Subject: Gripper for our rental loading cells

Hello,

We rent out small robot cells that load washers, gauges and lathes. For the robot's wrist we need a pneumatic three-jaw chuck gripper that centres a round part from outside and carries it. Hirers are hard on the cells, so our fitters must be able to strip and repair the gripper themselves with ordinary tools. We expect to take 1,000 a year.

The parts weigh up to 0.3 kg, and the robot accelerates them at up to 10 m/s². Each jaw should travel 10 mm at about 50 mm/s and press with at least 15 N at 5 bar. Our fingers grip 15 mm in front of the gripper's face. Centring should repeat within 0.05 mm. If the air fails while the robot stands still, the part must not drop.

The cells supply filtered air at 3 to 7 bar through M5 fittings, and work at 5 to 60 °C. Parts arrive washed, with the odd chip still on them.

Our bracket has a 67 mm H7 recess, just over 5 mm deep and chamfered 0.5 mm at its mouth, with a 48 mm hole through its middle. Three M5 screws come through from behind on a 57 mm circle. The whole gripper, jaws open, must stay within 85 mm diameter and 110 mm length, and under 1 kg. Each finger has two M4 screws, 12 mm apart along the jaw's travel, and between them a cross key 4 mm wide and 1.2 mm high. Some hirers add our magnetic switches, which slide into a T-groove with a 5 mm mouth, 6.5 mm wide inside and 4.5 mm deep.

This is a middle-priced product: cost matters, but not ahead of repair. We know you are a small-batch machine shop, that this volume pays for no dies or moulds, and that one fitter builds each unit.

Regards,
Fleet engineering

# The design

### What the grip has to do

At a friction of 0.2, three jaws must carry 0.3 × (9.8 + 10) = 5.9 N while the robot accelerates upward. That takes 9.9 N a jaw, so the 15 N asked for has a margin of 1.5. With the robot still and the air gone, the part weighs 2.9 N and needs 4.9 N a jaw.

So there are two duties: a firm grip with air, and a weaker one that needs nothing from outside. A check valve could trap the air, but it holds only until a seal leaks. A spring that closes the jaws holds for as long as it takes. Air behind the piston opens them, and air on the other side adds to the spring when the part is swung.

### Tying three jaws to one piston

| Option | Result at these limits |
|---|---|
| One small piston per jaw | Nothing keeps the jaws in step, so they don't centre |
| 45° wedges on one piston | 10 mm of jaw for 10 mm of piston, but at a friction of 0.1 they pass only tan(45° − 2 × 5.7°) = 66% of the force. The spring would then hold about 1.2 times the part's weight |
| Bell-cranks, 8.5 mm arms | They swing ±36°, and the tips shift 1.6 mm sideways. Each needs a sliding slot at both ends, where wear spoils the centring |
| Central rack and three pinions | Constant 1:1 ratio, about 92% through two meshes. Chosen |

Each pinion is an idler between the rack and the teeth under its jaw. At module 1 and 17 teeth, its pitch radius is 8.5 mm and it turns 67° for the 10 mm stroke.

### Spring against bore

The spring has 1.8 mm wire, 22 mm outside diameter, seven active coils and 60 mm free length. Its rate is 70,000 × 1.8⁴ / (8 × 20.2³ × 7) = 1.59 N/mm. That gives 41 N closed, at 34 mm, and 57 N open, at 24 mm.

I estimate the packings' drag at 6 N running and 15 N after standing; both are to be tested. Closed, each jaw is driven with (41 − 6)/3 = 11.7 N. The guides take nearly 3 N of it and the gearing 1 N, which leaves 8 N at the finger. Three jaws then hold 3 × 8 × 0.2 = 4.8 N, or 1.6 times the part's weight. On oily steel, at about 0.1, they hold only 2.4 N and the part drops. The brief's parts arrive washed, though, and the spring holds them down to a friction of 2.9 / (3 × 8) = 0.12, so it stays as it is.

At 3 bar a 25 mm bore pushes with 147 N against 57 + 15 = 72 N. A 20 mm bore would push with 94 N, leaving 22 N for guides and fingers, and this spring would not fit inside it.

With 5 bar on the rod side the ring area adds 189 N. Each jaw is driven with (189 + 41 − 6)/3 = 75 N, and about 50 N reaches the finger.

### Teeth and pins at 7 bar

The worst case is 7 bar on the rod side with the jaws nearly open: (264 + 57)/3 = 107 N at each mesh.

- **Pinion tooth:** 107 / (8.8 × 1 × 0.3) = 41 MPa in bending, against at least 200 MPa that case-hardened teeth endure even when loaded both ways.
- **Pinion pin:** both meshes together load it with about 206 N. The 6 mm pin is clamped only in the pocket's far wall, so at worst it bends there as a cantilever, at 206 × 4.5 / 21.2 = 44 MPa. The drilling for its pulling thread ends short of that point. Of the load, 146 N push the pin outward against its M4 set screw, which at 1 N m presses with about 1 / (0.2 × 0.004) = 1,250 N. On a plain pin only friction would stop it from sliding out, so the screw's point sits in a notch 1 mm deep. Even if the whole bending moment reached the notch, it would make 927 / 16 = 58 MPa there. Sharp corners may treble that to 174 MPa; a ground pin of 60 HRC endures some 500 MPa.

The rack is round, so that it can run in a reamed bore on the lands between its tooth rows. The price is that its teeth are 9.1 mm long at the pitch line but narrow to almost nothing at the tips.

### Keeping the jaws square

Each jaw is a cross-shaped slide. Its ground wings, 17.97 mm wide, run in an 18 mm groove, while its stem has 0.15 mm of room a side and never guides. Closed, the inner ends stand at a radius of 3.9 mm. Open, the jaws end at the rim of the 75 mm head.

The groove's width and height can each stray by 0.013 mm either way, so a single size of jaw would have 0.012 to 0.048 mm of play. Jaws are therefore stocked in three widths and three heights, 0.01 mm apart, which keeps the play between 0.02 and 0.04 mm. Each groove's two grades are engraved beside it after gauging. They differ from body to body, so the model leaves them off and shows the middle jaw.

While a part is gripped, the closing force always loads the same tooth flanks, so backlash does not enter the repeat centring. The piston's head has 0.25 mm of room a side. Rod and rack guide it, and only its packing touches the bore.

The piston stops on the cylinder's floor when closing and on the body when opening. The closing stop acts 0.5 mm before the jaws' wings would touch.

### Fitting the bracket, air and switches

A 67 mm step, 5 mm long, enters the recess, and the head's shoulder seats on the bracket. Neck and cylinder are 47 mm, so they pass through the 48 mm hole before the air fittings go in.

Both M5 ports sit on one side of the cylinder. Their 1.5 mm passages throttle the piston, which has no cushion. At 50 mm/s the air in them moves at 491/1.77 × 0.05 = 14 m/s, so they still allow that speed.

A ring magnet on the piston works the switches. Their grooves run along two flats and leave a 3.5 mm wall to the bore. The gripper itself has no cables.

### Materials and processes

With no dies or moulds, everything made here starts as bar or wire.

| Piece | Material | Process | What it asks of the shape |
|---|---|---|---|
| Body | Aluminium 6061-T6 | Turned, milled, reamed, hard anodised | Slots open to face and rim; pinion pockets reached from the face |
| Cylinder | Aluminium 6061-T6 | Turned, milled, clear anodised | Blind cup, bored from one end |
| Piston with rod | Steel C45 | Turned, ground, hard chromed | Run-out groove where the rod meets the collar |
| Rack | Steel 16MnCr5 | Turned, toothed, case hardened, ground | Three rows in one phase |
| Pinions | Steel 16MnCr5 | Hobbed, case hardened, ground | Plain bore and flat faces |
| Jaws | Steel C45 | Milled, toothed, induction hardened, ground | Wheel run-outs beside the wings |
| Spring | Stainless steel 304 | Coiled | Closed ends |

Pins, magnet, nitrile packings, O-ring, screws and label are bought. We grind the notch across each pin.

### Building it in step, and taking it apart

1. Fit the rod packing. Put each pinion in its pocket, slide its pin home with the notch toward the rim, and clamp it with the set screw that enters the far wall from there. A pin tight in its bore would need a small press to change. This one slides in both walls, so a hex key is enough and nothing pushes the walls apart.
2. Stand the spring in the neck. Put the piston, with packing and magnet, into the cylinder, add the gasket, press the cylinder over the spring and drive three M4 screws.
3. Slide in jaws of the grades marked beside their grooves, and set their inner ends to an engraved line.
4. Push in the rack from the face. It picks up all three pinions in step, closes the jaws and seats on the rod's tang.
5. Drive the rack screw. Its 7 mm head passes the 7.9 mm circle left between the closed jaws.

For a new piston packing only the cylinder comes off, and the timing stays. Each pin has an M4 thread to draw it out once its set screw is loose.

### Against the brief

The model that follows doesn't yet have the face cover, the longer stroke or the closer limits named below, which hold up its release.

| Target | Verdict |
|---|---|
| 10 mm per jaw | Missed by 0.2 mm: the piston moves 10 mm between stops, but backlash leaves each driven jaw 9.8 mm; the stops must move apart by that and their tolerances |
| 15 N a jaw at 5 bar | Met by calculation, about 50 N |
| 0.3 kg at 10 m/s² | Met by calculation with air on the rod side; with the jaws nearly closed, the spring alone is too weak for it |
| Hold without air | Met by calculation for dry parts, 1.6 times the weight at a friction of 0.2, and to be checked again with the cover; oily ones, which the brief doesn't bring, would drop, 2.4 N against 2.9 N, and need a stronger spring; oily parts, and long parts held level, to be tested |
| 50 mm/s | To be tested with the cell's flow control |
| Centring within 0.05 mm | To be tested |
| 3 to 7 bar | Met, 147 N against 72 N at 3 bar |
| 5 to 60 °C | Met: at 5 °C the bore closes on the rack by 0.004 mm of at least 0.023 mm play, and 60 °C is below the 80 °C that common nitrile and neodymium stand |
| 85 × 110 mm | Met, 97 mm long and 76.6 mm over the open jaws' corners; to be checked again with the cover, which has 13 mm of length and 4 mm a side left to it |
| Under 1 kg | Met, 0.86 kg; the cover and taller jaws must keep within the other 0.14 kg |
| Bracket, fingers, M5 air | Met in nominal size: 67 h7 step, three M5 on 57 mm; two M4 12 mm apart, key slot 4 mm wide and 2 mm deep; two M5 ports. The step's length and the slot's width need closer limits before release: at the general ±0.1 and ±0.05 mm, one could bottom and the other pinch the key |
| Switches | Groove met, 5 mm mouth, 6.5 mm inside, 4.5 mm deep; switching point to be tested |
| Repair with ordinary tools | Met for seals, spring, rack, pins and jaws: the pins slide out once their set screws are loose, and jaws are ordered by the grades marked beside their grooves |
| Odd chips | Not met with the face open; to be tested with a cover |
| Cost | Not costed; machining, bought parts and the fitter's time must be priced for 1,000 a year before release |

The weakest point is the open face. Chips have 2 mm of room under the pinions and 2.9 mm behind the rack, but nothing keeps them out, so the gripper prefers clean work or jaws pointing down. The parts do bring chips, so the face needs a flexible cover that follows the jaws, sewn from coated cloth because no mould is paid for. Its folds need taller jaws, as the fingers sit only 1 mm off the face; both have to be worked out so that they take less than 8 − 4.9 = 3.1 N of each jaw's spring grip. The spigot around the spring has only a 1 mm wall. An unloaded jaw can rattle by 0.2 mm, the backlash of two meshes.

design.py (build123d, millimetres) builds the pieces and their assembly, and ends with product, the parts list, where each made piece names the folder of its shop programs. Its other words: bodies: what moves as one, the first standing still; joins: how the copies of a body hold; joints: a tree, each at 0 in the pose drawn; stops: copies that meet at the end of a range; couples: gears, screws, belts and cables; springs: their two ends; order: each copy with the way it comes from, and how far; show: about six seconds of the product at work; stands: false if it is held, hung or bolted down; mounted: what a wall, door or bench holds; part_of: the larger machine; yearly: how many are made in a year; spec: the ratings, loads, sizes and flows of such a product; aside: pushed off its place meanwhile; drives: what moves each axis; tools: tool points with their payload; tolerances: datums, sizes and fits that matter, by piece.

FILE: design.py
"""Three-jaw long-stroke air chuck: 25 mm bore, opened by air and closed by a spring, through a rack and three pinions."""

import math

from build123d import *


# The chuck's own frame: z on the centre line and out of the jaw face, which is z = 0; the first jaw runs along +x.
OVERALL = 97
STROKE = 10  # of the piston and of each jaw: 20 on the diameter
JAW_ANGLES = (0, 120, 240)
BETWEEN_JAWS = 60
ROLL = -48
BORE = 25
ROD_BORE = 12
EDGE = 0.5  # chamfer on turned edges
SMALL_EDGE = 0.3
ROOT = 0.4  # radius at turned shoulders
LEAD_IN = 1  # length of the cones that a seal passes
LEAD_ANGLE = 30
LEAD_RISE = LEAD_IN * math.tan(math.radians(LEAD_ANGLE))
DRILL_POINT = 140

# Fits and their limits are the finished sizes, coat included: each is cut with room for what its coat adds to a diameter or width
BODY_GROWTH = 0.025  # hard anodising; the shaft seats stay bare
CYLINDER_GROWTH = 0.015  # clear anodising
PISTON_GROWTH = 0.02  # hard chrome

# Metric coarse threads: pitch, tap drill
PITCH = {4: 0.7, 5: 0.8}
TAP_DRILL = {4: 3.3, 5: 4.2}
# ISO 4762 cap screws, one size throughout
SCREW_M, SCREW_HEAD_D, SCREW_KEY = 4, 7, 3
SCREW_HOLE_D = 4.5
SCREW_THREAD, SCREW_DRILL = 9, 11.5

# Gearing: 20 degree involute teeth, one pinion between the rack and each jaw
MODULE = 1
TEETH = 17
PRESSURE_ANGLE = 20
BACKLASH = 0.05  # taken off each tooth
ADDENDUM = MODULE
DEDENDUM = 1.25 * MODULE
TOOTH_ROOT = 0.3 * MODULE
TOOTH_PITCH = math.pi * MODULE
PITCH_R = MODULE * TEETH / 2
JAW_GAPS = 7  # the first one opens the inner end
RACK_TEETH = 4  # in each row: they span the stroke, and leave the pinions before the jaws do
END_TOOTH = 1.2  # from the end of a rack to the middle of its first tooth
PINION_W = 8.8
PINION_BORE = 6.04  # runs greased on its shaft

# Body
HEAD_D = 75
HEAD_L = 37
HEAD_EDGE = 1
STEP_D = 67  # h7 register for the machine's bracket
STEP_L = 5
NECK_D = 47
NECK_L = 10
STEP_Z = -HEAD_L - STEP_L
NECK_Z = STEP_Z - NECK_L
SLOT_W = 10
SLOT_DEPTH = 17.5
GUIDE_W = 18
GUIDE_H = 6
LIP = 4.5
SHAFT_R = 18.5  # from the centre line to each pinion shaft
SHAFT_Z = -24.5
SHAFT_ENTRY_D = 8

# Pinion shaft: a hardened pin ISO 8735, which its M4 thread draws out again
SHAFT_D, SHAFT_L, SHAFT_LEAD = 6, 24, 1.2
PULL_M, PULL_THREAD, PULL_DRILL = 4, 6, 10
# It slides in both walls of the pocket, so it needs no press and leaves no force across the jaw's slot
SHAFT_BORE_D = 6.02
SHAFT_TOP = 10  # from the middle of the slot to the entry's floor, on which the rod that pushes it in stops
SHAFT_TIP = SHAFT_TOP - SHAFT_L
SHAFT_REAM_END = SHAFT_TIP - 1
SHAFT_PILOT_D, SHAFT_PILOT_END = 5.8, SHAFT_REAM_END - 0.5  # left unreamed at the floor

POCKET_W = 9
POCKET_R = SHAFT_R + PITCH_R + ADDENDUM  # to the middle of its round end
POCKET_DEPTH = 36  # leaves 2 mm of chip room under the pinion
# Set screw ISO 4026, driven in from the rim, that clamps each shaft in the far wall of its pocket
CLAMP_M, CLAMP_L, CLAMP_KEY, CLAMP_SOCKET = 4, 12, 2, 2.5
CLAMP_Y = (SHAFT_TIP - POCKET_W / 2) / 2  # the middle of the shaft's seat in that wall
NOTCH_W, NOTCH_DEPTH = 4.4, 1  # ground across the shaft for the screw's point, which keeps it from sliding out
RACK_BORE = 22  # guides the rack right at its meshes
RACK_BORE_DEPTH = 38  # leaves nearly 3 mm of chip room behind the rack
SPIGOT_D = BORE - 0.03
SPIGOT_L = 5.5
SPIGOT_Z = NECK_Z - SPIGOT_L
SPRING_SEAT_D = 23  # clears the largest spring of EN 15800 grade 2, swollen as it is with the jaws open
SPRING_SEAT_DEPTH = 9.5
SPRING_SEAT_Z = SPIGOT_Z + SPRING_SEAT_DEPTH
MOUNT_M, MOUNT_CIRCLE = 5, 57  # three M5 holes in the step, for the machine's bracket
MOUNT_THREAD, MOUNT_DRILL = 10, 12.5

# Nitrile seals
# Low-friction pneumatic packings with a thin lip to each side: together they drag about 6 N, and 15 N after standing
PACKING_W, PACKING_GROOVE_W = 2.4, 2.65
PACKING_LIP, PACKING_PRESS = 0.5, 0.15  # thickness of a lip, and how far it is bent in
PISTON_GROOVE_D = 19
ROD_GROOVE_D = 16
ROD_GROOVE_Z = -40.8  # at the front of the guide, where the outer lip wipes the rod
GASKET_RING = (26, 1.5)  # O-ring (bore, cord) round the spigot, squeezed between neck and cylinder
GASKET_SEAT_D, GASKET_SEAT_DEPTH = GASKET_RING[0] + 2 * GASKET_RING[1], 1.15

# Master jaw, measured from its top face
JAW_PROUD = 1  # keeps a top jaw off the face
JAW_L = 23.5  # ends at the rim when open
JAW_PLAY = 0.03  # of the ground wings in the guide groove, both ways; jaws come in three grades each way, 0.01 apart, to suit the gauged groove: this is the middle one
JAW_W = SLOT_W - 0.3
JAW_PITCH_Z = SHAFT_Z + PITCH_R - JAW_PROUD
JAW_H = ADDENDUM - JAW_PITCH_Z
WING_W = GUIDE_W - JAW_PLAY
WING_TOP = -JAW_PROUD - LIP - JAW_PLAY / 2
WING_BOTTOM = WING_TOP - GUIDE_H + JAW_PLAY
WING_CORNERS = (3, 1)  # lead-ins; the inner ones also clear the next jaw
RUN_OUT_W, RUN_OUT_DEPTH = 1.6, 0.3  # for the grinding wheel, at the root of each wing
TOP_JAW_M, TOP_JAW_PITCH = 4, 12  # two M4 screws and a cross tenon hold a top jaw
TOP_JAW_THREAD, TOP_JAW_DRILL = 8, 10.5
TENON_W, TENON_DEPTH, TENON_ROOT = 4, 2, 0.75

# Timing: closed, the rack's first tooth stands on its pitch point, a quarter turn of the pinion from the jaw's
RACK_Z = SHAFT_Z + END_TOOTH  # front end, closed
JAW_R = SHAFT_R - TEETH / 4 * TOOTH_PITCH - END_TOOTH  # inner end, closed
PINION_PHASE = 180 / TEETH
# An engraved line crosses each slot five teeth further out: with the jaws' inner ends on it or up to 1.5 mm inside it, the rack takes all three in step
TIMING_R = JAW_R + 5 * TOOTH_PITCH
TIMING_L, TIMING_DEPTH = 16, 0.3

# Rack: it runs in its bore on the three ground lands between the rows
RACK_PITCH_R = SHAFT_R - PITCH_R
RACK_D = RACK_BORE - 0.03
RACK_L = 2 * END_TOOTH + (RACK_TEETH - 1) * TOOTH_PITCH
# A socket keys the rod's tang while the screw is tightened to 2.5 N m against the three meshes; its play lets the rack centre in its own bore first
SOCKET_L, SOCKET_W, SOCKET_CORNER, SOCKET_DEPTH = 11.5, 8, 2.1, 2.5
RACK_SCREW_L = 12
RACK_CBORE_D, RACK_CBORE_DEPTH = 9, 4.5
RACK_ROOT = 0.75  # radius in both floors, against quench cracks

# Closing spring: 41 N closed, 57 N open at 570 MPa, where it is 6 mm short of solid
SPRING_WIRE = 1.8
SPRING_D = 22
SPRING_COILS = 7
SPRING_FREE = 60
SPRING_FITTED = 34

# Piston, measured from the end of its rod
ROD_END_Z = RACK_Z - RACK_L + SOCKET_DEPTH
ROD_D = ROD_BORE - 0.03
TANG_D, TANG_W, TANG_L = ROD_D - 2 * LEAD_RISE, SOCKET_W - 0.2, SOCKET_DEPTH + 0.5
TANG_EDGE = 0.8  # lead-in, which also clears the socket's root
RELIEF_W, RELIEF_DEPTH = 1.3, 0.25  # run-out for the grinding wheel
ROD_L = ROD_END_Z - SPRING_SEAT_Z + STROKE
COLLAR_D = 17.5  # centres the spring, and stops the opening stroke on the body
COLLAR_L = SPRING_FITTED - STROKE
PISTON_D = BORE - 0.5  # rack and rod carry the head clear of the bore, which only the packing touches
PISTON_L = 5.5
MAGNET_D, MAGNET_BORE, MAGNET_T = 20, 10, 5
BOSS_D = MAGNET_BORE - 0.2  # carries the magnet, and stops the closing stroke on the cylinder
BOSS_L = MAGNET_T + 0.5
PISTON_FRONT = -ROD_L - COLLAR_L
PISTON_BACK = PISTON_FRONT - PISTON_L
PISTON_END = PISTON_BACK - BOSS_L
PISTON_GROOVE_Z = PISTON_FRONT - PISTON_L / 2

# Cylinder, measured from its mouth
CYLINDER_D = NECK_D
CYLINDER_L = OVERALL - JAW_PROUD + NECK_Z
CYLINDER_FLATS = 41
SWITCH_MOUTH_W = 5  # a groove for a proximity switch in each flat

BORE_DEPTH = NECK_Z - ROD_END_Z - PISTON_END
SWITCH_W, SWITCH_DEPTH, SWITCH_LIP = 6.5, 4.5, 1
PORT_M = 5  # M5 ports for push-in fittings with a gasket under a 10 mm hexagon
PORT_Z = (-10, -37)  # the spring's side, for a breather or air that adds to the grip; the air that opens the jaws
PORT_FACE_D, PORT_FACE_DEPTH = 12, 0.8
PORT_THREAD, PORT_DRILL = 6, 7.5
PASSAGE_D = 1.5  # throttles the piston, which has no cushion
SCREW_L, SCREW_CIRCLE = 45, 36  # three hold the cylinder on the neck
SCREW_CBORE_D, SCREW_CBORE_DEPTH = 7.5, 6

# Rating label
LABEL_L, LABEL_W, LABEL_T = 18, 27, 0.1
LABEL_Z = -28.5

UP = (Align.CENTER, Align.CENTER, Align.MIN)
DOWN = (Align.CENTER, Align.CENTER, Align.MAX)


def rim(part, d, z):
    """The circular edge of diameter d at height z."""
    return [e for e in part.edges().filter_by(GeomType.CIRCLE) if abs(2 * e.radius - d) < 1e-4 and abs(e.arc_center.Z - z) < 1e-4]


def point_length(d):
    """Length of a drill's point."""
    return d / 2 / math.tan(math.radians(DRILL_POINT / 2))


def drilled(*steps, flat=False):
    """A blind hole down from z = 0: (diameter, depth) for each step; steps and floor slope as a drill's point, unless they are flat."""
    outline = [(0, 0), (steps[0][0] / 2, 0)]
    for (d, depth), (below, _) in zip(steps, [*steps[1:], (0, 0)]):
        outline += [(d / 2, -depth), (below / 2, -depth - (0 if flat else point_length(d - below)))]
    with BuildPart(mode=Mode.PRIVATE) as hole:
        with BuildSketch(Plane.XZ):
            Polygon(*outline, align=None)
        revolve(axis=Axis.Z)
    return hole.part


def tapped(m, thread, drill):
    """A blind tapped hole down from z = 0."""
    return drilled((m, thread), (TAP_DRILL[m], drill))


def rack_gaps(count):
    """A row of tooth gaps along +x from a rack's end, with the pitch line on y = 0 and the tips toward +y."""
    slope = math.tan(math.radians(PRESSURE_ANGLE))
    half = (TOOTH_PITCH / 2 + BACKLASH) / 2
    root, mouth = half - DEDENDUM * slope, half + 1.5 * ADDENDUM * slope
    with BuildSketch(mode=Mode.PRIVATE) as gaps:
        with Locations([(END_TOOTH + (k - 0.5) * TOOTH_PITCH, 0) for k in range(count)]):
            Polygon((-root, -DEDENDUM), (root, -DEDENDUM), (mouth, 1.5 * ADDENDUM), (-mouth, 1.5 * ADDENDUM), align=None)
        fillet(gaps.vertices().group_by(Axis.Y)[0], TOOTH_ROOT)
    return gaps.sketch


def pinion_tooth():
    """One involute tooth on +x, rooted in the wheel."""
    angle = math.radians(PRESSURE_ANGLE)
    base, tip = PITCH_R * math.cos(angle), PITCH_R + ADDENDUM
    half = (TOOTH_PITCH / 2 - BACKLASH) / 2 / PITCH_R + math.tan(angle) - angle
    rolls = [math.sqrt((tip / base) ** 2 - 1) * k / 6 for k in range(7)]
    flank = [Vector(base * math.hypot(1, t), 0).rotate(Axis.Z, math.degrees(half - t + math.atan(t))) for t in rolls]
    foot = flank[0] * ((PITCH_R - 2 * MODULE) / base)
    with BuildSketch(mode=Mode.PRIVATE) as tooth:
        with BuildLine():
            Polyline((tip, 0), (foot.X, 0), foot, flank[0])
            Spline(*flank)
            RadiusArc(flank[-1], (tip, 0), tip)
        make_face()
        mirror(about=Plane.XZ)
    return tooth.sketch


def make_body():
    with BuildPart() as body:
        # head, register step, neck and the spigot for the cylinder
        for d, top, length in ((HEAD_D, 0, HEAD_L), (STEP_D, -HEAD_L, STEP_L), (NECK_D, STEP_Z, NECK_L), (SPIGOT_D, NECK_Z, SPIGOT_L)):
            with Locations((0, 0, top)):
                Cylinder(d / 2, length, align=DOWN)
        # rack bore, rod guide with its packing groove, spring seat
        Hole(RACK_BORE / 2, RACK_BORE_DEPTH)
        Hole(ROD_BORE / 2)
        with Locations((0, 0, ROD_GROOVE_Z)):
            Cylinder(ROD_GROOVE_D / 2, PACKING_GROOVE_W, mode=Mode.SUBTRACT)
        with Locations((0, 0, SPIGOT_Z)):
            Cylinder(SPRING_SEAT_D / 2, SPRING_SEAT_DEPTH, align=UP, mode=Mode.SUBTRACT)
        chamfer(rim(body, HEAD_D, -HEAD_L), HEAD_EDGE)
        chamfer(rim(body, STEP_D, STEP_Z) + rim(body, NECK_D, NECK_Z) + rim(body, RACK_BORE, 0) + rim(body, ROD_BORE, SPRING_SEAT_Z), EDGE)
        chamfer(rim(body, HEAD_D, 0) + rim(body, SPIGOT_D, SPIGOT_Z) + rim(body, SPRING_SEAT_D, SPIGOT_Z), SMALL_EDGE)
        fillet(rim(body, STEP_D, -HEAD_L) + rim(body, NECK_D, STEP_Z) + rim(body, SPIGOT_D, NECK_Z) + rim(body, RACK_BORE, -RACK_BORE_DEPTH), ROOT)
        for angle in JAW_ANGLES:
            along = Plane.YZ.rotated((0, 0, angle))
            # jaw slot, crossed by its guide groove
            with BuildSketch(along):
                Rectangle(SLOT_W, SLOT_DEPTH, align=(Align.CENTER, Align.MAX))
                with Locations((0, -LIP)):
                    Rectangle(GUIDE_W, GUIDE_H, align=(Align.CENTER, Align.MAX))
            extrude(amount=HEAD_D / 2, mode=Mode.SUBTRACT)
            # pinion pocket in the slot's floor
            with BuildSketch(Plane.XY.rotated((0, 0, angle))):
                SlotCenterPoint((POCKET_R / 2, 0), (POCKET_R, 0), POCKET_W)
            extrude(amount=-POCKET_DEPTH, mode=Mode.SUBTRACT)
            # timing line across the slot
            with BuildSketch(Plane.XZ.rotated((0, 0, angle))):
                with Locations((TIMING_R, 0)):
                    RegularPolygon(TIMING_DEPTH, 4)
            extrude(amount=TIMING_L / 2, both=True, mode=Mode.SUBTRACT)
            # blind bore for the pinion shaft, square to the slot
            steps = ((SHAFT_ENTRY_D, SHAFT_TOP), (SHAFT_BORE_D, SHAFT_REAM_END), (SHAFT_PILOT_D, SHAFT_PILOT_END))
            with Locations(Rot(0, 0, angle) * Pos(SHAFT_R, HEAD_D / 2, SHAFT_Z) * Rot(-90, 0, 0)):
                add(drilled(*[(d, HEAD_D / 2 - end) for d, end in steps], flat=True), mode=Mode.SUBTRACT)
            # thread of its set screw, from the rim into that bore
            with Locations(Rot(0, 0, angle) * Pos(SHAFT_R, CLAMP_Y, SHAFT_Z) * Rot(0, 90, 0)):
                Cylinder(CLAMP_M / 2, HEAD_D / 2, align=UP, mode=Mode.SUBTRACT)
            # mounting hole in the step, and the cylinder screw's hole in the neck
            between = Rot(0, 0, angle + BETWEEN_JAWS)
            with Locations(between * Pos(MOUNT_CIRCLE / 2, 0, STEP_Z) * Rot(180, 0, 0)):
                add(tapped(MOUNT_M, MOUNT_THREAD, MOUNT_DRILL), mode=Mode.SUBTRACT)
            with Locations(between * Pos(SCREW_CIRCLE / 2, 0, NECK_Z) * Rot(180, 0, 0)):
                add(tapped(SCREW_M, SCREW_THREAD, SCREW_DRILL), mode=Mode.SUBTRACT)
    return body.part


def make_cylinder():
    """A blind cup with its mouth at z = 0, the label's side on +x and the ports on -x."""
    with BuildPart() as cylinder:
        Cylinder(CYLINDER_D / 2, CYLINDER_L, align=DOWN)
        Hole(BORE / 2, BORE_DEPTH)
        Hole(GASKET_SEAT_D / 2, GASKET_SEAT_DEPTH)
        with Locations((0, 0, -GASKET_SEAT_DEPTH)):
            Cone(BORE / 2, BORE / 2 + LEAD_RISE, LEAD_IN, align=DOWN, mode=Mode.SUBTRACT)
        chamfer(rim(cylinder, CYLINDER_D, 0) + rim(cylinder, CYLINDER_D, -CYLINDER_L), SMALL_EDGE)
        fillet(rim(cylinder, BORE, -BORE_DEPTH), ROOT)
        # two flats, each with a switch groove
        with BuildSketch():
            with Locations((0, CYLINDER_FLATS / 2)):
                Rectangle(CYLINDER_D, CYLINDER_D - CYLINDER_FLATS, align=(Align.CENTER, Align.MIN))
                Rectangle(SWITCH_MOUTH_W, SWITCH_LIP, align=(Align.CENTER, Align.MAX))
                with Locations((0, -SWITCH_LIP)):
                    Rectangle(SWITCH_W, SWITCH_DEPTH - SWITCH_LIP, align=(Align.CENTER, Align.MAX))
            mirror(about=Plane.XZ)
        extrude(amount=-CYLINDER_L, mode=Mode.SUBTRACT)
        # screw holes through the wall, counterbored from behind
        with Locations((0, 0, -CYLINDER_L)):
            with PolarLocations(SCREW_CIRCLE / 2, len(JAW_ANGLES)):
                Cylinder(SCREW_HOLE_D / 2, CYLINDER_L, align=UP, mode=Mode.SUBTRACT)
                Cylinder(SCREW_CBORE_D / 2, SCREW_CBORE_DEPTH, align=UP, mode=Mode.SUBTRACT)
        # spot-faced ports, each with a narrow passage into the bore
        with Locations([Pos(PORT_FACE_DEPTH - CYLINDER_D / 2, 0, z) * Rot(0, -90, 0) for z in PORT_Z]):
            Cylinder(PORT_FACE_D / 2, PORT_FACE_DEPTH, align=UP, mode=Mode.SUBTRACT)
            add(tapped(PORT_M, PORT_THREAD, PORT_DRILL), mode=Mode.SUBTRACT)
            Cylinder(PASSAGE_D / 2, CYLINDER_D / 2, align=DOWN, mode=Mode.SUBTRACT)
    return cylinder.part


def make_piston():
    """Tang, rod, stop collar, head and magnet boss in one piece; the tang ends at z = 0."""
    with BuildPart() as piston:
        with BuildSketch():
            Circle(TANG_D / 2)
            Rectangle(ROD_D, TANG_W, mode=Mode.INTERSECT)
        extrude(amount=-TANG_L)
        chamfer(piston.edges().group_by(Axis.Z)[-1], TANG_EDGE)
        with Locations((0, 0, -TANG_L)):
            Cone(ROD_D / 2, TANG_D / 2, LEAD_IN, align=DOWN)
        rod_top = -TANG_L - LEAD_IN
        for d, top, length in ((ROD_D, rod_top, ROD_L + rod_top), (COLLAR_D, -ROD_L, COLLAR_L), (PISTON_D, PISTON_FRONT, PISTON_L), (BOSS_D, PISTON_BACK, BOSS_L)):
            with Locations((0, 0, top)):
                Cylinder(d / 2, length, align=DOWN)
        with BuildSketch(Plane.XZ):
            with Locations((PISTON_GROOVE_D / 2, PISTON_GROOVE_Z)):
                Rectangle((BORE - PISTON_GROOVE_D) / 2, PACKING_GROOVE_W, align=(Align.MIN, Align.CENTER))
            with Locations((ROD_D / 2, -ROD_L)):
                Rectangle(2 * RELIEF_DEPTH, RELIEF_W, align=(Align.CENTER, Align.MIN))
        revolve(axis=Axis.Z, mode=Mode.SUBTRACT)
        chamfer(rim(piston, COLLAR_D, -ROD_L) + rim(piston, PISTON_D, PISTON_FRONT) + rim(piston, PISTON_D, PISTON_BACK) + rim(piston, BOSS_D, PISTON_END), SMALL_EDGE)
        fillet(rim(piston, COLLAR_D, PISTON_FRONT) + rim(piston, BOSS_D, PISTON_BACK), ROOT)
        add(tapped(SCREW_M, SCREW_THREAD, SCREW_DRILL), mode=Mode.SUBTRACT)
    return piston.part


def make_rack():
    """A round rack with three rows of teeth in one phase; its front end is z = 0."""
    with BuildPart() as rack:
        Cylinder(RACK_D / 2, RACK_L, align=DOWN)
        CounterBoreHole(SCREW_HOLE_D / 2, RACK_CBORE_D / 2, RACK_CBORE_DEPTH)
        chamfer(rim(rack, RACK_D, 0) + rim(rack, RACK_D, -RACK_L), EDGE)
        chamfer(rim(rack, RACK_CBORE_D, 0), SMALL_EDGE)
        fillet(rim(rack, RACK_CBORE_D, -RACK_CBORE_DEPTH), RACK_ROOT)
        with BuildSketch(Plane.XY.offset(-RACK_L)):
            RectangleRounded(SOCKET_L, SOCKET_W, SOCKET_CORNER)
        extrude(amount=SOCKET_DEPTH, mode=Mode.SUBTRACT)
        fillet(rack.faces().filter_by(Plane.XY).sort_by(Axis.Z)[1].outer_wire().edges(), RACK_ROOT)
        for angle in JAW_ANGLES:
            row = Plane(Rot(0, 0, angle) * Plane((RACK_PITCH_R, 0, 0), x_dir=(0, 0, -1), z_dir=(0, -1, 0)).location)
            extrude(row * rack_gaps(RACK_TEETH + 1), amount=RACK_D / 2, both=True, mode=Mode.SUBTRACT)
    return rack.part


def make_pinion():
    with BuildPart() as pinion:
        with BuildSketch():
            Circle(PITCH_R - DEDENDUM)
            with PolarLocations(0, TEETH):
                add(pinion_tooth())
        extrude(amount=PINION_W / 2, both=True)
        Hole(PINION_BORE / 2)
        chamfer(rim(pinion, PINION_BORE, PINION_W / 2) + rim(pinion, PINION_BORE, -PINION_W / 2), SMALL_EDGE)
    return pinion.part


def make_master_jaw():
    """A cross-shaped slide with teeth beneath; the origin is on its top face, at the inner end."""
    with BuildPart() as jaw:
        for width, top, bottom, (inner, outer) in ((JAW_W, 0, -JAW_H, (EDGE, EDGE)), (WING_W, WING_TOP, WING_BOTTOM, WING_CORNERS)):
            with BuildSketch(Plane.XY.offset(top)) as plan:
                Rectangle(JAW_L, width, align=(Align.MIN, Align.CENTER))
                chamfer(plan.vertices().group_by(Axis.X)[0], inner)
                chamfer(plan.vertices().group_by(Axis.X)[-1], outer)
            extrude(amount=bottom - top)
        with BuildSketch(Plane.YZ):
            with Locations((JAW_W / 2, WING_TOP), (JAW_W / 2, WING_BOTTOM)):
                Rectangle(RUN_OUT_W, 2 * RUN_OUT_DEPTH, align=(Align.MIN, Align.CENTER))
            mirror(about=Plane.YZ)
        extrude(amount=JAW_L, mode=Mode.SUBTRACT)
        row = Plane((0, 0, JAW_PITCH_Z), x_dir=(1, 0, 0), z_dir=(0, 1, 0))
        extrude(row * rack_gaps(JAW_GAPS), amount=SLOT_W / 2, both=True, mode=Mode.SUBTRACT)
        # seat of the top jaw
        with BuildSketch(Plane.XZ):
            with Locations((JAW_L / 2, 0)):
                RectangleRounded(TENON_W, 2 * TENON_DEPTH, TENON_ROOT)
        extrude(amount=SLOT_W / 2, both=True, mode=Mode.SUBTRACT)
        with Locations((JAW_L / 2, 0, 0)):
            with GridLocations(TOP_JAW_PITCH, 0, 2, 1):
                add(tapped(TOP_JAW_M, TOP_JAW_THREAD, TOP_JAW_DRILL), mode=Mode.SUBTRACT)
    return jaw.part


def make_closing_spring():
    with BuildPart() as spring:
        Cylinder(SPRING_D / 2, SPRING_FITTED, align=UP)
        Hole(SPRING_D / 2 - SPRING_WIRE)
    return spring.part


def make_pinion_shaft():
    with BuildPart() as pin:
        with Locations((0, 0, SHAFT_LEAD)):
            Cylinder(SHAFT_D / 2, SHAFT_L - SHAFT_LEAD, align=UP)
        fillet(rim(pin, SHAFT_D, SHAFT_L), 0.08 * SHAFT_D)
        Cone(SHAFT_D / 2 - SHAFT_LEAD * math.tan(math.radians(15)), SHAFT_D / 2, SHAFT_LEAD, align=UP)
        with Locations((0, 0, SHAFT_L)):
            add(tapped(PULL_M, PULL_THREAD, PULL_DRILL), mode=Mode.SUBTRACT)
        # notch for the set screw's point
        with Locations((SHAFT_D / 2 - NOTCH_DEPTH, 0, CLAMP_Y - SHAFT_TIP)):
            Box(SHAFT_D, SHAFT_D, NOTCH_W, align=(Align.MIN, Align.CENTER, Align.CENTER), mode=Mode.SUBTRACT)
    return pin.part


def make_magnet():
    with BuildPart() as magnet:
        Cylinder(MAGNET_D / 2, MAGNET_T, align=UP)
        Hole(MAGNET_BORE / 2)
        fillet(magnet.edges().filter_by(GeomType.CIRCLE), SMALL_EDGE)
    return magnet.part


def make_o_ring(bore, cord):
    with BuildPart() as ring:
        Torus((bore + cord) / 2, cord / 2)
    return ring.part


def make_packing(bore, outside):
    """A twin-lip ring between those diameters; the waist between its lips holds grease."""
    inner, outer, half = bore / 2 - PACKING_PRESS, outside / 2 + PACKING_PRESS, PACKING_W / 2
    waist = 2 * PACKING_PRESS
    with BuildPart() as packing:
        with BuildSketch(Plane.XZ):
            Polygon((outer - waist, 0), (outer, half), (outer - PACKING_LIP, half), ((inner + outer) / 2, half / 3),
                    (inner + PACKING_LIP, half), (inner, half), (inner + waist, 0), align=None)
            mirror(about=Plane.XZ)
        revolve(axis=Axis.Z)
    return packing.part


def make_cap_screw(length):
    with BuildPart() as screw:
        Cylinder(SCREW_HEAD_D / 2, SCREW_M, align=UP)
        Cylinder(SCREW_M / 2, length, align=DOWN)
        chamfer(rim(screw, SCREW_HEAD_D, SCREW_M) + rim(screw, SCREW_M, -length), SCREW_M / 10)
        with BuildSketch(Plane.XY.offset(SCREW_M)):
            RegularPolygon(SCREW_KEY / 2, 6, major_radius=False)
        extrude(amount=-0.55 * SCREW_M, mode=Mode.SUBTRACT)
    return screw.part


def make_set_screw():
    """A set screw with its flat point at z = 0 and its socket on top."""
    with BuildPart() as screw:
        Cylinder(CLAMP_M / 2, CLAMP_L, align=UP)
        chamfer(rim(screw, CLAMP_M, 0) + rim(screw, CLAMP_M, CLAMP_L), CLAMP_M / 10)
        with BuildSketch(Plane.XY.offset(CLAMP_L)):
            RegularPolygon(CLAMP_KEY / 2, 6, major_radius=False)
        extrude(amount=-CLAMP_SOCKET, mode=Mode.SUBTRACT)
    return screw.part


def make_label():
    """A film wrapped on the cylinder; its print is left off."""
    arc = math.degrees(LABEL_W / (CYLINDER_D / 2))
    with BuildPart() as label:
        with BuildSketch(Plane.XZ.rotated((0, 0, -arc / 2))):
            with Locations((CYLINDER_D / 2, 0)):
                Rectangle(LABEL_T, LABEL_L, align=(Align.MIN, Align.CENTER))
        revolve(axis=Axis.Z, revolution_arc=arc)
    return label.part


CHUCK = Pos(0, 0, HEAD_D / 2) * Rot(0, -90, 0) * Rot(0, 0, ROLL)
STATIONS = [CHUCK * Rot(0, 0, angle) for angle in JAW_ANGLES]
SHAFTS = [station * Pos(SHAFT_R, 0, SHAFT_Z) * Rot(-90, 0, 0) for station in STATIONS]
CYLINDER = CHUCK * Pos(0, 0, NECK_Z) * Rot(0, 0, BETWEEN_JAWS)
PISTON = CHUCK * Pos(0, 0, ROD_END_Z)

if __name__ == "__main__":
    jaw, pinion, shaft, screw = make_master_jaw(), make_pinion(), make_pinion_shaft(), make_cap_screw(SCREW_L)
    clamp = make_set_screw()
    clamp_seat = Pos(SHAFT_R + SHAFT_D / 2 - NOTCH_DEPTH, CLAMP_Y, SHAFT_Z) * Rot(0, 90, 0)
    screw_seat = Pos(SCREW_CIRCLE / 2, 0, SCREW_CBORE_DEPTH - CYLINDER_L) * Rot(180, 0, 0)
    assembly = Compound(children=[
        CHUCK * make_body(),  # Body-1
        CYLINDER * make_cylinder(),  # Cylinder-1
        PISTON * make_piston(),  # Piston-1
        CHUCK * Pos(0, 0, RACK_Z) * make_rack(),  # Rack-1
        *[place * Rot(0, 0, 180 + PINION_PHASE) * pinion for place in SHAFTS],  # Pinion
        *[place * Pos(0, 0, SHAFT_TIP) * shaft for place in SHAFTS],  # Pinion shaft
        *[station * clamp_seat * clamp for station in STATIONS],  # Pinion set screw, thread lock
        *[station * Pos(JAW_R, 0, JAW_PROUD) * jaw for station in STATIONS],  # Master jaw
        PISTON * Pos(0, 0, PISTON_FRONT) * make_closing_spring(),  # Closing spring-1
        PISTON * Pos(0, 0, PISTON_BACK - MAGNET_T) * make_magnet(),  # Magnet-1
        PISTON * Pos(0, 0, PISTON_GROOVE_Z) * make_packing(PISTON_GROOVE_D, BORE),  # Piston packing-1
        CHUCK * Pos(0, 0, ROD_GROOVE_Z) * make_packing(ROD_BORE, ROD_GROOVE_D),  # Rod packing-1
        CYLINDER * Pos(0, 0, -GASKET_SEAT_DEPTH / 2) * make_o_ring(*GASKET_RING),  # Cylinder gasket-1
        CHUCK * Pos(0, 0, RACK_Z - RACK_CBORE_DEPTH) * make_cap_screw(RACK_SCREW_L),  # Rack screw, thread lock-1
        *[CYLINDER * Rot(0, 0, angle) * screw_seat * screw for angle in JAW_ANGLES],  # Cylinder screw, thread lock
        CYLINDER * Pos(0, 0, LABEL_Z) * make_label(),  # Label-1
    ])


def at(place, x=0, y=0, z=0):
    """A point of that place, in the product's frame."""
    return list((place * Pos(x, y, z)).position)


def way(place, x=0, y=0, z=0):
    """A direction of that place, in the product's frame."""
    return list((place * Pos(x, y, z)).position - place.position)


FRONT, BACK = way(CHUCK, z=1), way(CHUCK, z=-1)
NUMBERS = (1, 2, 3)
PINION_TURN = math.degrees(STROKE / PITCH_R)
RATED_BAR, PEAK_BAR = 5, 7
RATED_PUSH, PEAK_PUSH = (round(math.pi * BORE**2 / 4 * bar / 10) for bar in (RATED_BAR, PEAK_BAR))  # N on the piston, opening
RATED_PULL = round(math.pi * (BORE**2 - ROD_BORE**2) / 4 * RATED_BAR / 10)  # N on its ring face, closing
JAW_GRIP = 15
SPRING_GRIP = 8  # N at each short top jaw on the spring alone, after packings, gearing and guides; it rises to 12 near open
# Faces of one jaw's guide groove, and of its wings: roof, floor and both sides
GUIDE_FACES = [(POCKET_R, (SLOT_W + GUIDE_W) / 4, z) for z in (-LIP, -LIP - GUIDE_H)] + [(POCKET_R, side * GUIDE_W / 2, -LIP - GUIDE_H / 2) for side in (1, -1)]
WING_FACES = [[JAW_L / 2, WING_W / 2 - 1, z] for z in (WING_TOP, WING_BOTTOM)] + [[JAW_L / 2, side * WING_W / 2, (WING_TOP + WING_BOTTOM) / 2] for side in (1, -1)]
# Both walls of its pinion's pocket
POCKET_FACES = [(SHAFT_R, side * POCKET_W / 2, SHAFT_Z - PITCH_R) for side in (1, -1)]

product = {
    "name": "Pneumatic three-jaw chuck gripper, long stroke, spring-closed",
    "yearly": 1000,
    "pieces": {
        "Body": {"folder": "body", "material": "aluminium 6061-T6", "finish": "#857a58 anodised aluminium"},
        "Cylinder": {"folder": "cylinder", "material": "aluminium 6061-T6", "finish": "#c3c6cb anodised aluminium"},
        "Piston": {"folder": "piston", "material": "steel C45", "finish": "chrome"},
        "Rack": {"folder": "rack", "material": "case-hardening steel 16MnCr5", "finish": "blackened steel"},
        "Pinion": {"folder": "pinion", "material": "case-hardening steel 16MnCr5", "finish": "blackened steel"},
        "Master jaw": {"folder": "master_jaw", "material": "steel C45", "finish": "blackened steel"},
        "Closing spring": {"folder": "closing_spring", "material": "stainless steel 304", "finish": "stainless steel"},
        "Pinion shaft": {"bought": f"hardened dowel pin {SHAFT_D} m6 x {SHAFT_L} with M{PULL_M} pulling thread, steel, ISO 8735; a notch is ground across it", "material": "hardened steel, 60 HRC", "finish": "ground steel", "grams": 4.3},
        "Pinion set screw, thread lock": {"bought": f"set screw M{CLAMP_M} x {CLAMP_L} with hexagon socket and flat point, steel, ISO 4026", "material": "hardened steel, 45 HRC", "finish": "blackened steel", "grams": 1.1},
        "Magnet": {"bought": "ring magnet 20 x 10 x 5, magnetised along, neodymium", "material": "neodymium magnet", "finish": "nickel", "grams": 8.84},
        "Piston packing": {"bought": f"pneumatic twin-lip piston seal {BORE} x {PISTON_GROOVE_D} x {PACKING_W}, low friction, nitrile", "material": "rubber NBR", "finish": "black rubber", "grams": 0.4},
        "Rod packing": {"bought": f"pneumatic twin-lip rod seal and wiper {ROD_BORE} x {ROD_GROOVE_D} x {PACKING_W}, low friction, nitrile", "material": "rubber NBR", "finish": "black rubber", "grams": 0.2},
        "Cylinder gasket": {"bought": "ORING {}x{}".format(*GASKET_RING), "material": "rubber NBR"},
        "Rack screw, thread lock": {"bought": f"ISO4762 M{SCREW_M}x{RACK_SCREW_L}"},
        "Cylinder screw, thread lock": {"bought": f"ISO4762 M{SCREW_M}x{SCREW_L}"},
        "Label": {"bought": f"self-adhesive polyester rating label {LABEL_W} x {LABEL_L}", "material": "PET", "finish": "#a9abae plastic", "grams": 0.07},
    },
    "bodies": {
        "housing": ["Body-1", "Cylinder-1", *[f"Pinion shaft-{n}" for n in NUMBERS]],
        "piston": ["Piston-1", "Rack-1", "Rack screw, thread lock-1", "Magnet-1", "Piston packing-1"],
        **{f"pinion {n}": [f"Pinion-{n}"] for n in NUMBERS},
        **{f"jaw {n}": [f"Master jaw-{n}"] for n in NUMBERS},
    },
    "joins": [
        # Each shaft is held by its set screw's point in its notch; thread lock holds the screw
        *[[f"Pinion set screw, thread lock-{n}", "Body-1", "glue"] for n in NUMBERS],
        ["Magnet-1", "Piston-1", "glue"],
        ["Label-1", "Cylinder-1", "glue"],
    ],
    "joints": [
        {"name": "piston", "type": "slide", "on": "housing", "moves": "piston", "at": at(PISTON, z=PISTON_GROOVE_Z), "axis": FRONT, "range": [0, STROKE]},
        *[{"name": f"pinion {n}", "type": "hinge", "on": "housing", "moves": f"pinion {n}", "at": at(place), "axis": way(place, z=1), "range": [0, PINION_TURN]}
          for n, place in zip(NUMBERS, SHAFTS)],
        *[{"name": f"jaw {n}", "type": "slide", "on": "housing", "moves": f"jaw {n}", "at": at(station, JAW_R + JAW_L / 2, 0, -LIP - GUIDE_H / 2), "axis": way(station, x=1), "range": [0, STROKE]}
          for n, station in zip(NUMBERS, STATIONS)],
    ],
    "stops": [
        {"joint": "piston", "at": 0, "between": ["Piston-1", "Cylinder-1"]},
        {"joint": "piston", "at": STROKE, "between": ["Piston-1", "Body-1"]},
    ],
    "couples": [
        *[{"follows": f"pinion {n}", "drive": "piston", "ratio": PINION_TURN / STROKE, "between": [f"Pinion-{n}", "Rack-1"]} for n in NUMBERS],
        *[{"follows": f"jaw {n}", "drive": f"pinion {n}", "ratio": STROKE / PINION_TURN, "between": [f"Master jaw-{n}", f"Pinion-{n}"]} for n in NUMBERS],
    ],
    "springs": [{"copy": "Closing spring-1", "from": ["housing", at(CHUCK, z=SPRING_SEAT_Z)], "to": ["piston", at(PISTON, z=PISTON_FRONT)]}],
    # Supply: filtered air at 3 to 7 bar from the machine's valve and flow control to the rear M5 port; the front port breathes, or takes air for the rated grip.
    # The chuck has no electrics of its own: the magnet works optional switches in the cylinder's grooves.
    # Rated and peak are the air's push on the piston, before the spring and the seals take theirs; the flow control sets the speed
    "drives": [{"joint": "piston", "by": ["Cylinder-1", "Piston-1"], "rated": RATED_PUSH, "peak": PEAK_PUSH, "speed": 50}],
    # The payload is rated with air on the front port; if the air fails, the spring alone holds 1.6 to 2.4 times its weight at a friction of 0.2
    "tools": [{"on": "Body-1", "at": at(CHUCK, z=JAW_PROUD), "payload_kg": 0.3}],
    "order": [
        {"put": ["Body-1"]},
        {"put": ["Rod packing-1"], "from": BACK, "travel": 20},
        *[step for n, station in zip(NUMBERS, STATIONS) for step in (
            {"put": [f"Pinion-{n}"], "from": FRONT, "travel": 45},
            {"put": [f"Pinion shaft-{n}"], "from": way(station, y=1), "travel": 55},
            {"put": [f"Pinion set screw, thread lock-{n}"], "from": way(station, x=1), "travel": 25},
        )],
        {"put": ["Closing spring-1"], "from": BACK, "travel": 20},
        {"group": "piston", "steps": [
            {"put": ["Piston-1"]},
            {"put": ["Piston packing-1"], "from": BACK, "travel": 20},
            {"put": ["Magnet-1"], "from": BACK, "travel": 20},
        ]},
        # The piston goes in with its tang along the first slot; the tang can still be turned true from the face
        {"group": "cylinder", "steps": [
            {"put": ["Cylinder-1"]},
            {"put": ["@piston"], "from": FRONT, "travel": 50},
            {"put": ["Cylinder gasket-1"], "from": FRONT, "travel": 30},
        ]},
        {"put": ["@cylinder"], "from": BACK, "travel": 90},
        {"put": [f"Cylinder screw, thread lock-{n}" for n in NUMBERS], "from": BACK, "travel": 60},
        # With no rack in yet, each jaw rolls in alone over its own free pinion
        *[{"put": [f"Master jaw-{n}"], "from": way(station, x=1), "travel": 40} for n, station in zip(NUMBERS, STATIONS)],
        # Each jaw is drawn back to its timing line, still in mesh; the rack then meets the three pinions in one phase, and closes the jaws as it is pushed onto the tang
        {"put": ["Rack-1"], "from": FRONT, "travel": 45, "aside": {f"Master jaw-{n}": way(station, x=TIMING_R - JAW_R) for n, station in zip(NUMBERS, STATIONS)}},
        {"put": ["Rack screw, thread lock-1"], "from": FRONT, "travel": 45},
        {"put": ["Label-1"], "from": way(CYLINDER, x=1), "travel": 20},
    ],
    "show": [{"move": {"piston": place}, "seconds": 1.5} for place in (STROKE, 0, STROKE, 0)],
    "stands": False,
    "mounted": ["Body-1"],
    "part_of": "loader or robot arm",
    "tolerances": {
        "Body": {"general": "ISO 2768-mK", "datums": [[(HEAD_D + STEP_D) / 4 - EDGE, 0, -HEAD_L], [STEP_D / 2, 0, STEP_Z + STEP_L / 2]], "features": [
            {"at": [STEP_D / 2, 0, STEP_Z + STEP_L / 2], "size": "h7"},
            {"at": [SPIGOT_D / 2, 0, SPIGOT_Z + 1], "size": "h7", "position": 0.03},
            {"at": [SCREW_CIRCLE / 2, 0, NECK_Z], "place": 0.1},
            {"at": [ROD_BORE / 2, 0, SPRING_SEAT_Z + 2], "size": "H7", "position": 0.02, "ra": 0.8},
            {"at": at(Rot(0, 0, BETWEEN_JAWS), RACK_BORE / 2, 0, SHAFT_Z), "size": "H7", "position": 0.02, "ra": 0.8},
            {"at": [ROD_GROOVE_D / 2, 0, ROD_GROOVE_Z], "size": "H9"},
            {"at": [(ROD_BORE + SPRING_SEAT_D) / 4, 0, SPRING_SEAT_Z], "place": 0.1},
            *[{"at": at(Rot(0, 0, angle), SHAFT_R - SHAFT_BORE_D / 2, side * (POCKET_W / 2 + SHAFT_TOP) / 2, SHAFT_Z), "size": "H7", "position": 0.05}
              for angle in JAW_ANGLES for side in (1, -1)],
            *[{"at": at(Rot(0, 0, angle), *face), "place": 0.013} for angle in JAW_ANGLES for face in GUIDE_FACES],
            *[{"at": at(Rot(0, 0, angle), *face), "place": 0.03} for angle in JAW_ANGLES for face in POCKET_FACES],
        ]},
        "Cylinder": {"general": "ISO 2768-mK", "datums": [[-SCREW_CIRCLE / 2, 0, 0], [BORE / 2, 0, -BORE_DEPTH / 2]], "features": [
            {"at": [BORE / 2, 0, -BORE_DEPTH / 2], "size": "H8", "ra": 0.4},
            {"at": [GASKET_SEAT_D / 2 - 0.5, 0, -GASKET_SEAT_DEPTH], "place": 0.05},
            {"at": [BOSS_D / 4, 0, -BORE_DEPTH], "place": 0.1},
        ]},
        "Piston": {"general": "ISO 2768-fH", "datums": [[TANG_D / 3, 0, 0], [ROD_D / 2, 0, -ROD_L / 2]], "features": [
            {"at": [ROD_D / 2, 0, -ROD_L / 2], "size": "h6", "position": 0.01, "ra": 0.4},
            {"at": [PISTON_D / 2, 0, PISTON_FRONT - 0.8], "size": "h9", "position": 0.03},
            {"at": [PISTON_GROOVE_D / 2, 0, PISTON_GROOVE_Z], "size": "h9"},
            *[{"at": [0, side * TANG_W / 2, -TANG_L / 2], "place": 0.03} for side in (1, -1)],
        ]},
        "Rack": {"general": "ISO 2768-fH", "datums": [[SOCKET_L / 2 - 1, 0, SOCKET_DEPTH - RACK_L], [-RACK_D / 2, 0, -RACK_L / 2]], "features": [
            {"at": [-RACK_D / 2, 0, -RACK_L / 2], "size": "js6", "position": 0.01, "ra": 0.4},
            *[{"at": [0, side * SOCKET_W / 2, SOCKET_DEPTH / 2 - RACK_L], "place": 0.03} for side in (1, -1)],
        ]},
        "Pinion": {"general": "ISO 2768-fH", "datums": [[PITCH_R / 2, 0, -PINION_W / 2], [PINION_BORE / 2, 0, 0]], "features": [
            {"at": [PINION_BORE / 2, 0, 0], "size": "H7", "ra": 0.4},
            {"at": [PITCH_R / 2, 0, PINION_W / 2], "place": 0.02},
        ]},
        "Master jaw": {"general": "ISO 2768-fH", "datums": WING_FACES[1:3], "features": [{"at": face, "place": 0.005} for face in WING_FACES]},
    },
    "spec": {
        "size": [OVERALL, HEAD_D, HEAD_D],
        "grams": 860,
        "celsius": [5, 60],
        "mates": [["Cylinder-1", f"M{PORT_M}"], ["Body-1", f"PCD {MOUNT_CIRCLE}"], ["Master jaw-1", f"M{TOP_JAW_M}"]],
        "work": [
            *[{"drive": "piston", "by": "fluid", "out": f"jaw {n}", "travel": STROKE, "newtons": JAW_GRIP, "rated": RATED_PULL} for n in NUMBERS],
            *[{"drive": "piston", "by": "spring", "out": f"jaw {n}", "travel": STROKE, "newtons": SPRING_GRIP} for n in NUMBERS],
        ],
        "loads": [{"in": "Cylinder-1", "bar": PEAK_BAR}, {"joint": "piston", "newtons": PEAK_PUSH}],
        "flows": [{"of": "air", "bar": PEAK_BAR, "in": at(CYLINDER, 2 - CYLINDER_D / 2, 0, z), "out": at(CYLINDER, -(BORE + MAGNET_D) / 4, 0, z), "bore": PASSAGE_D} for z in PORT_Z],
    },
}
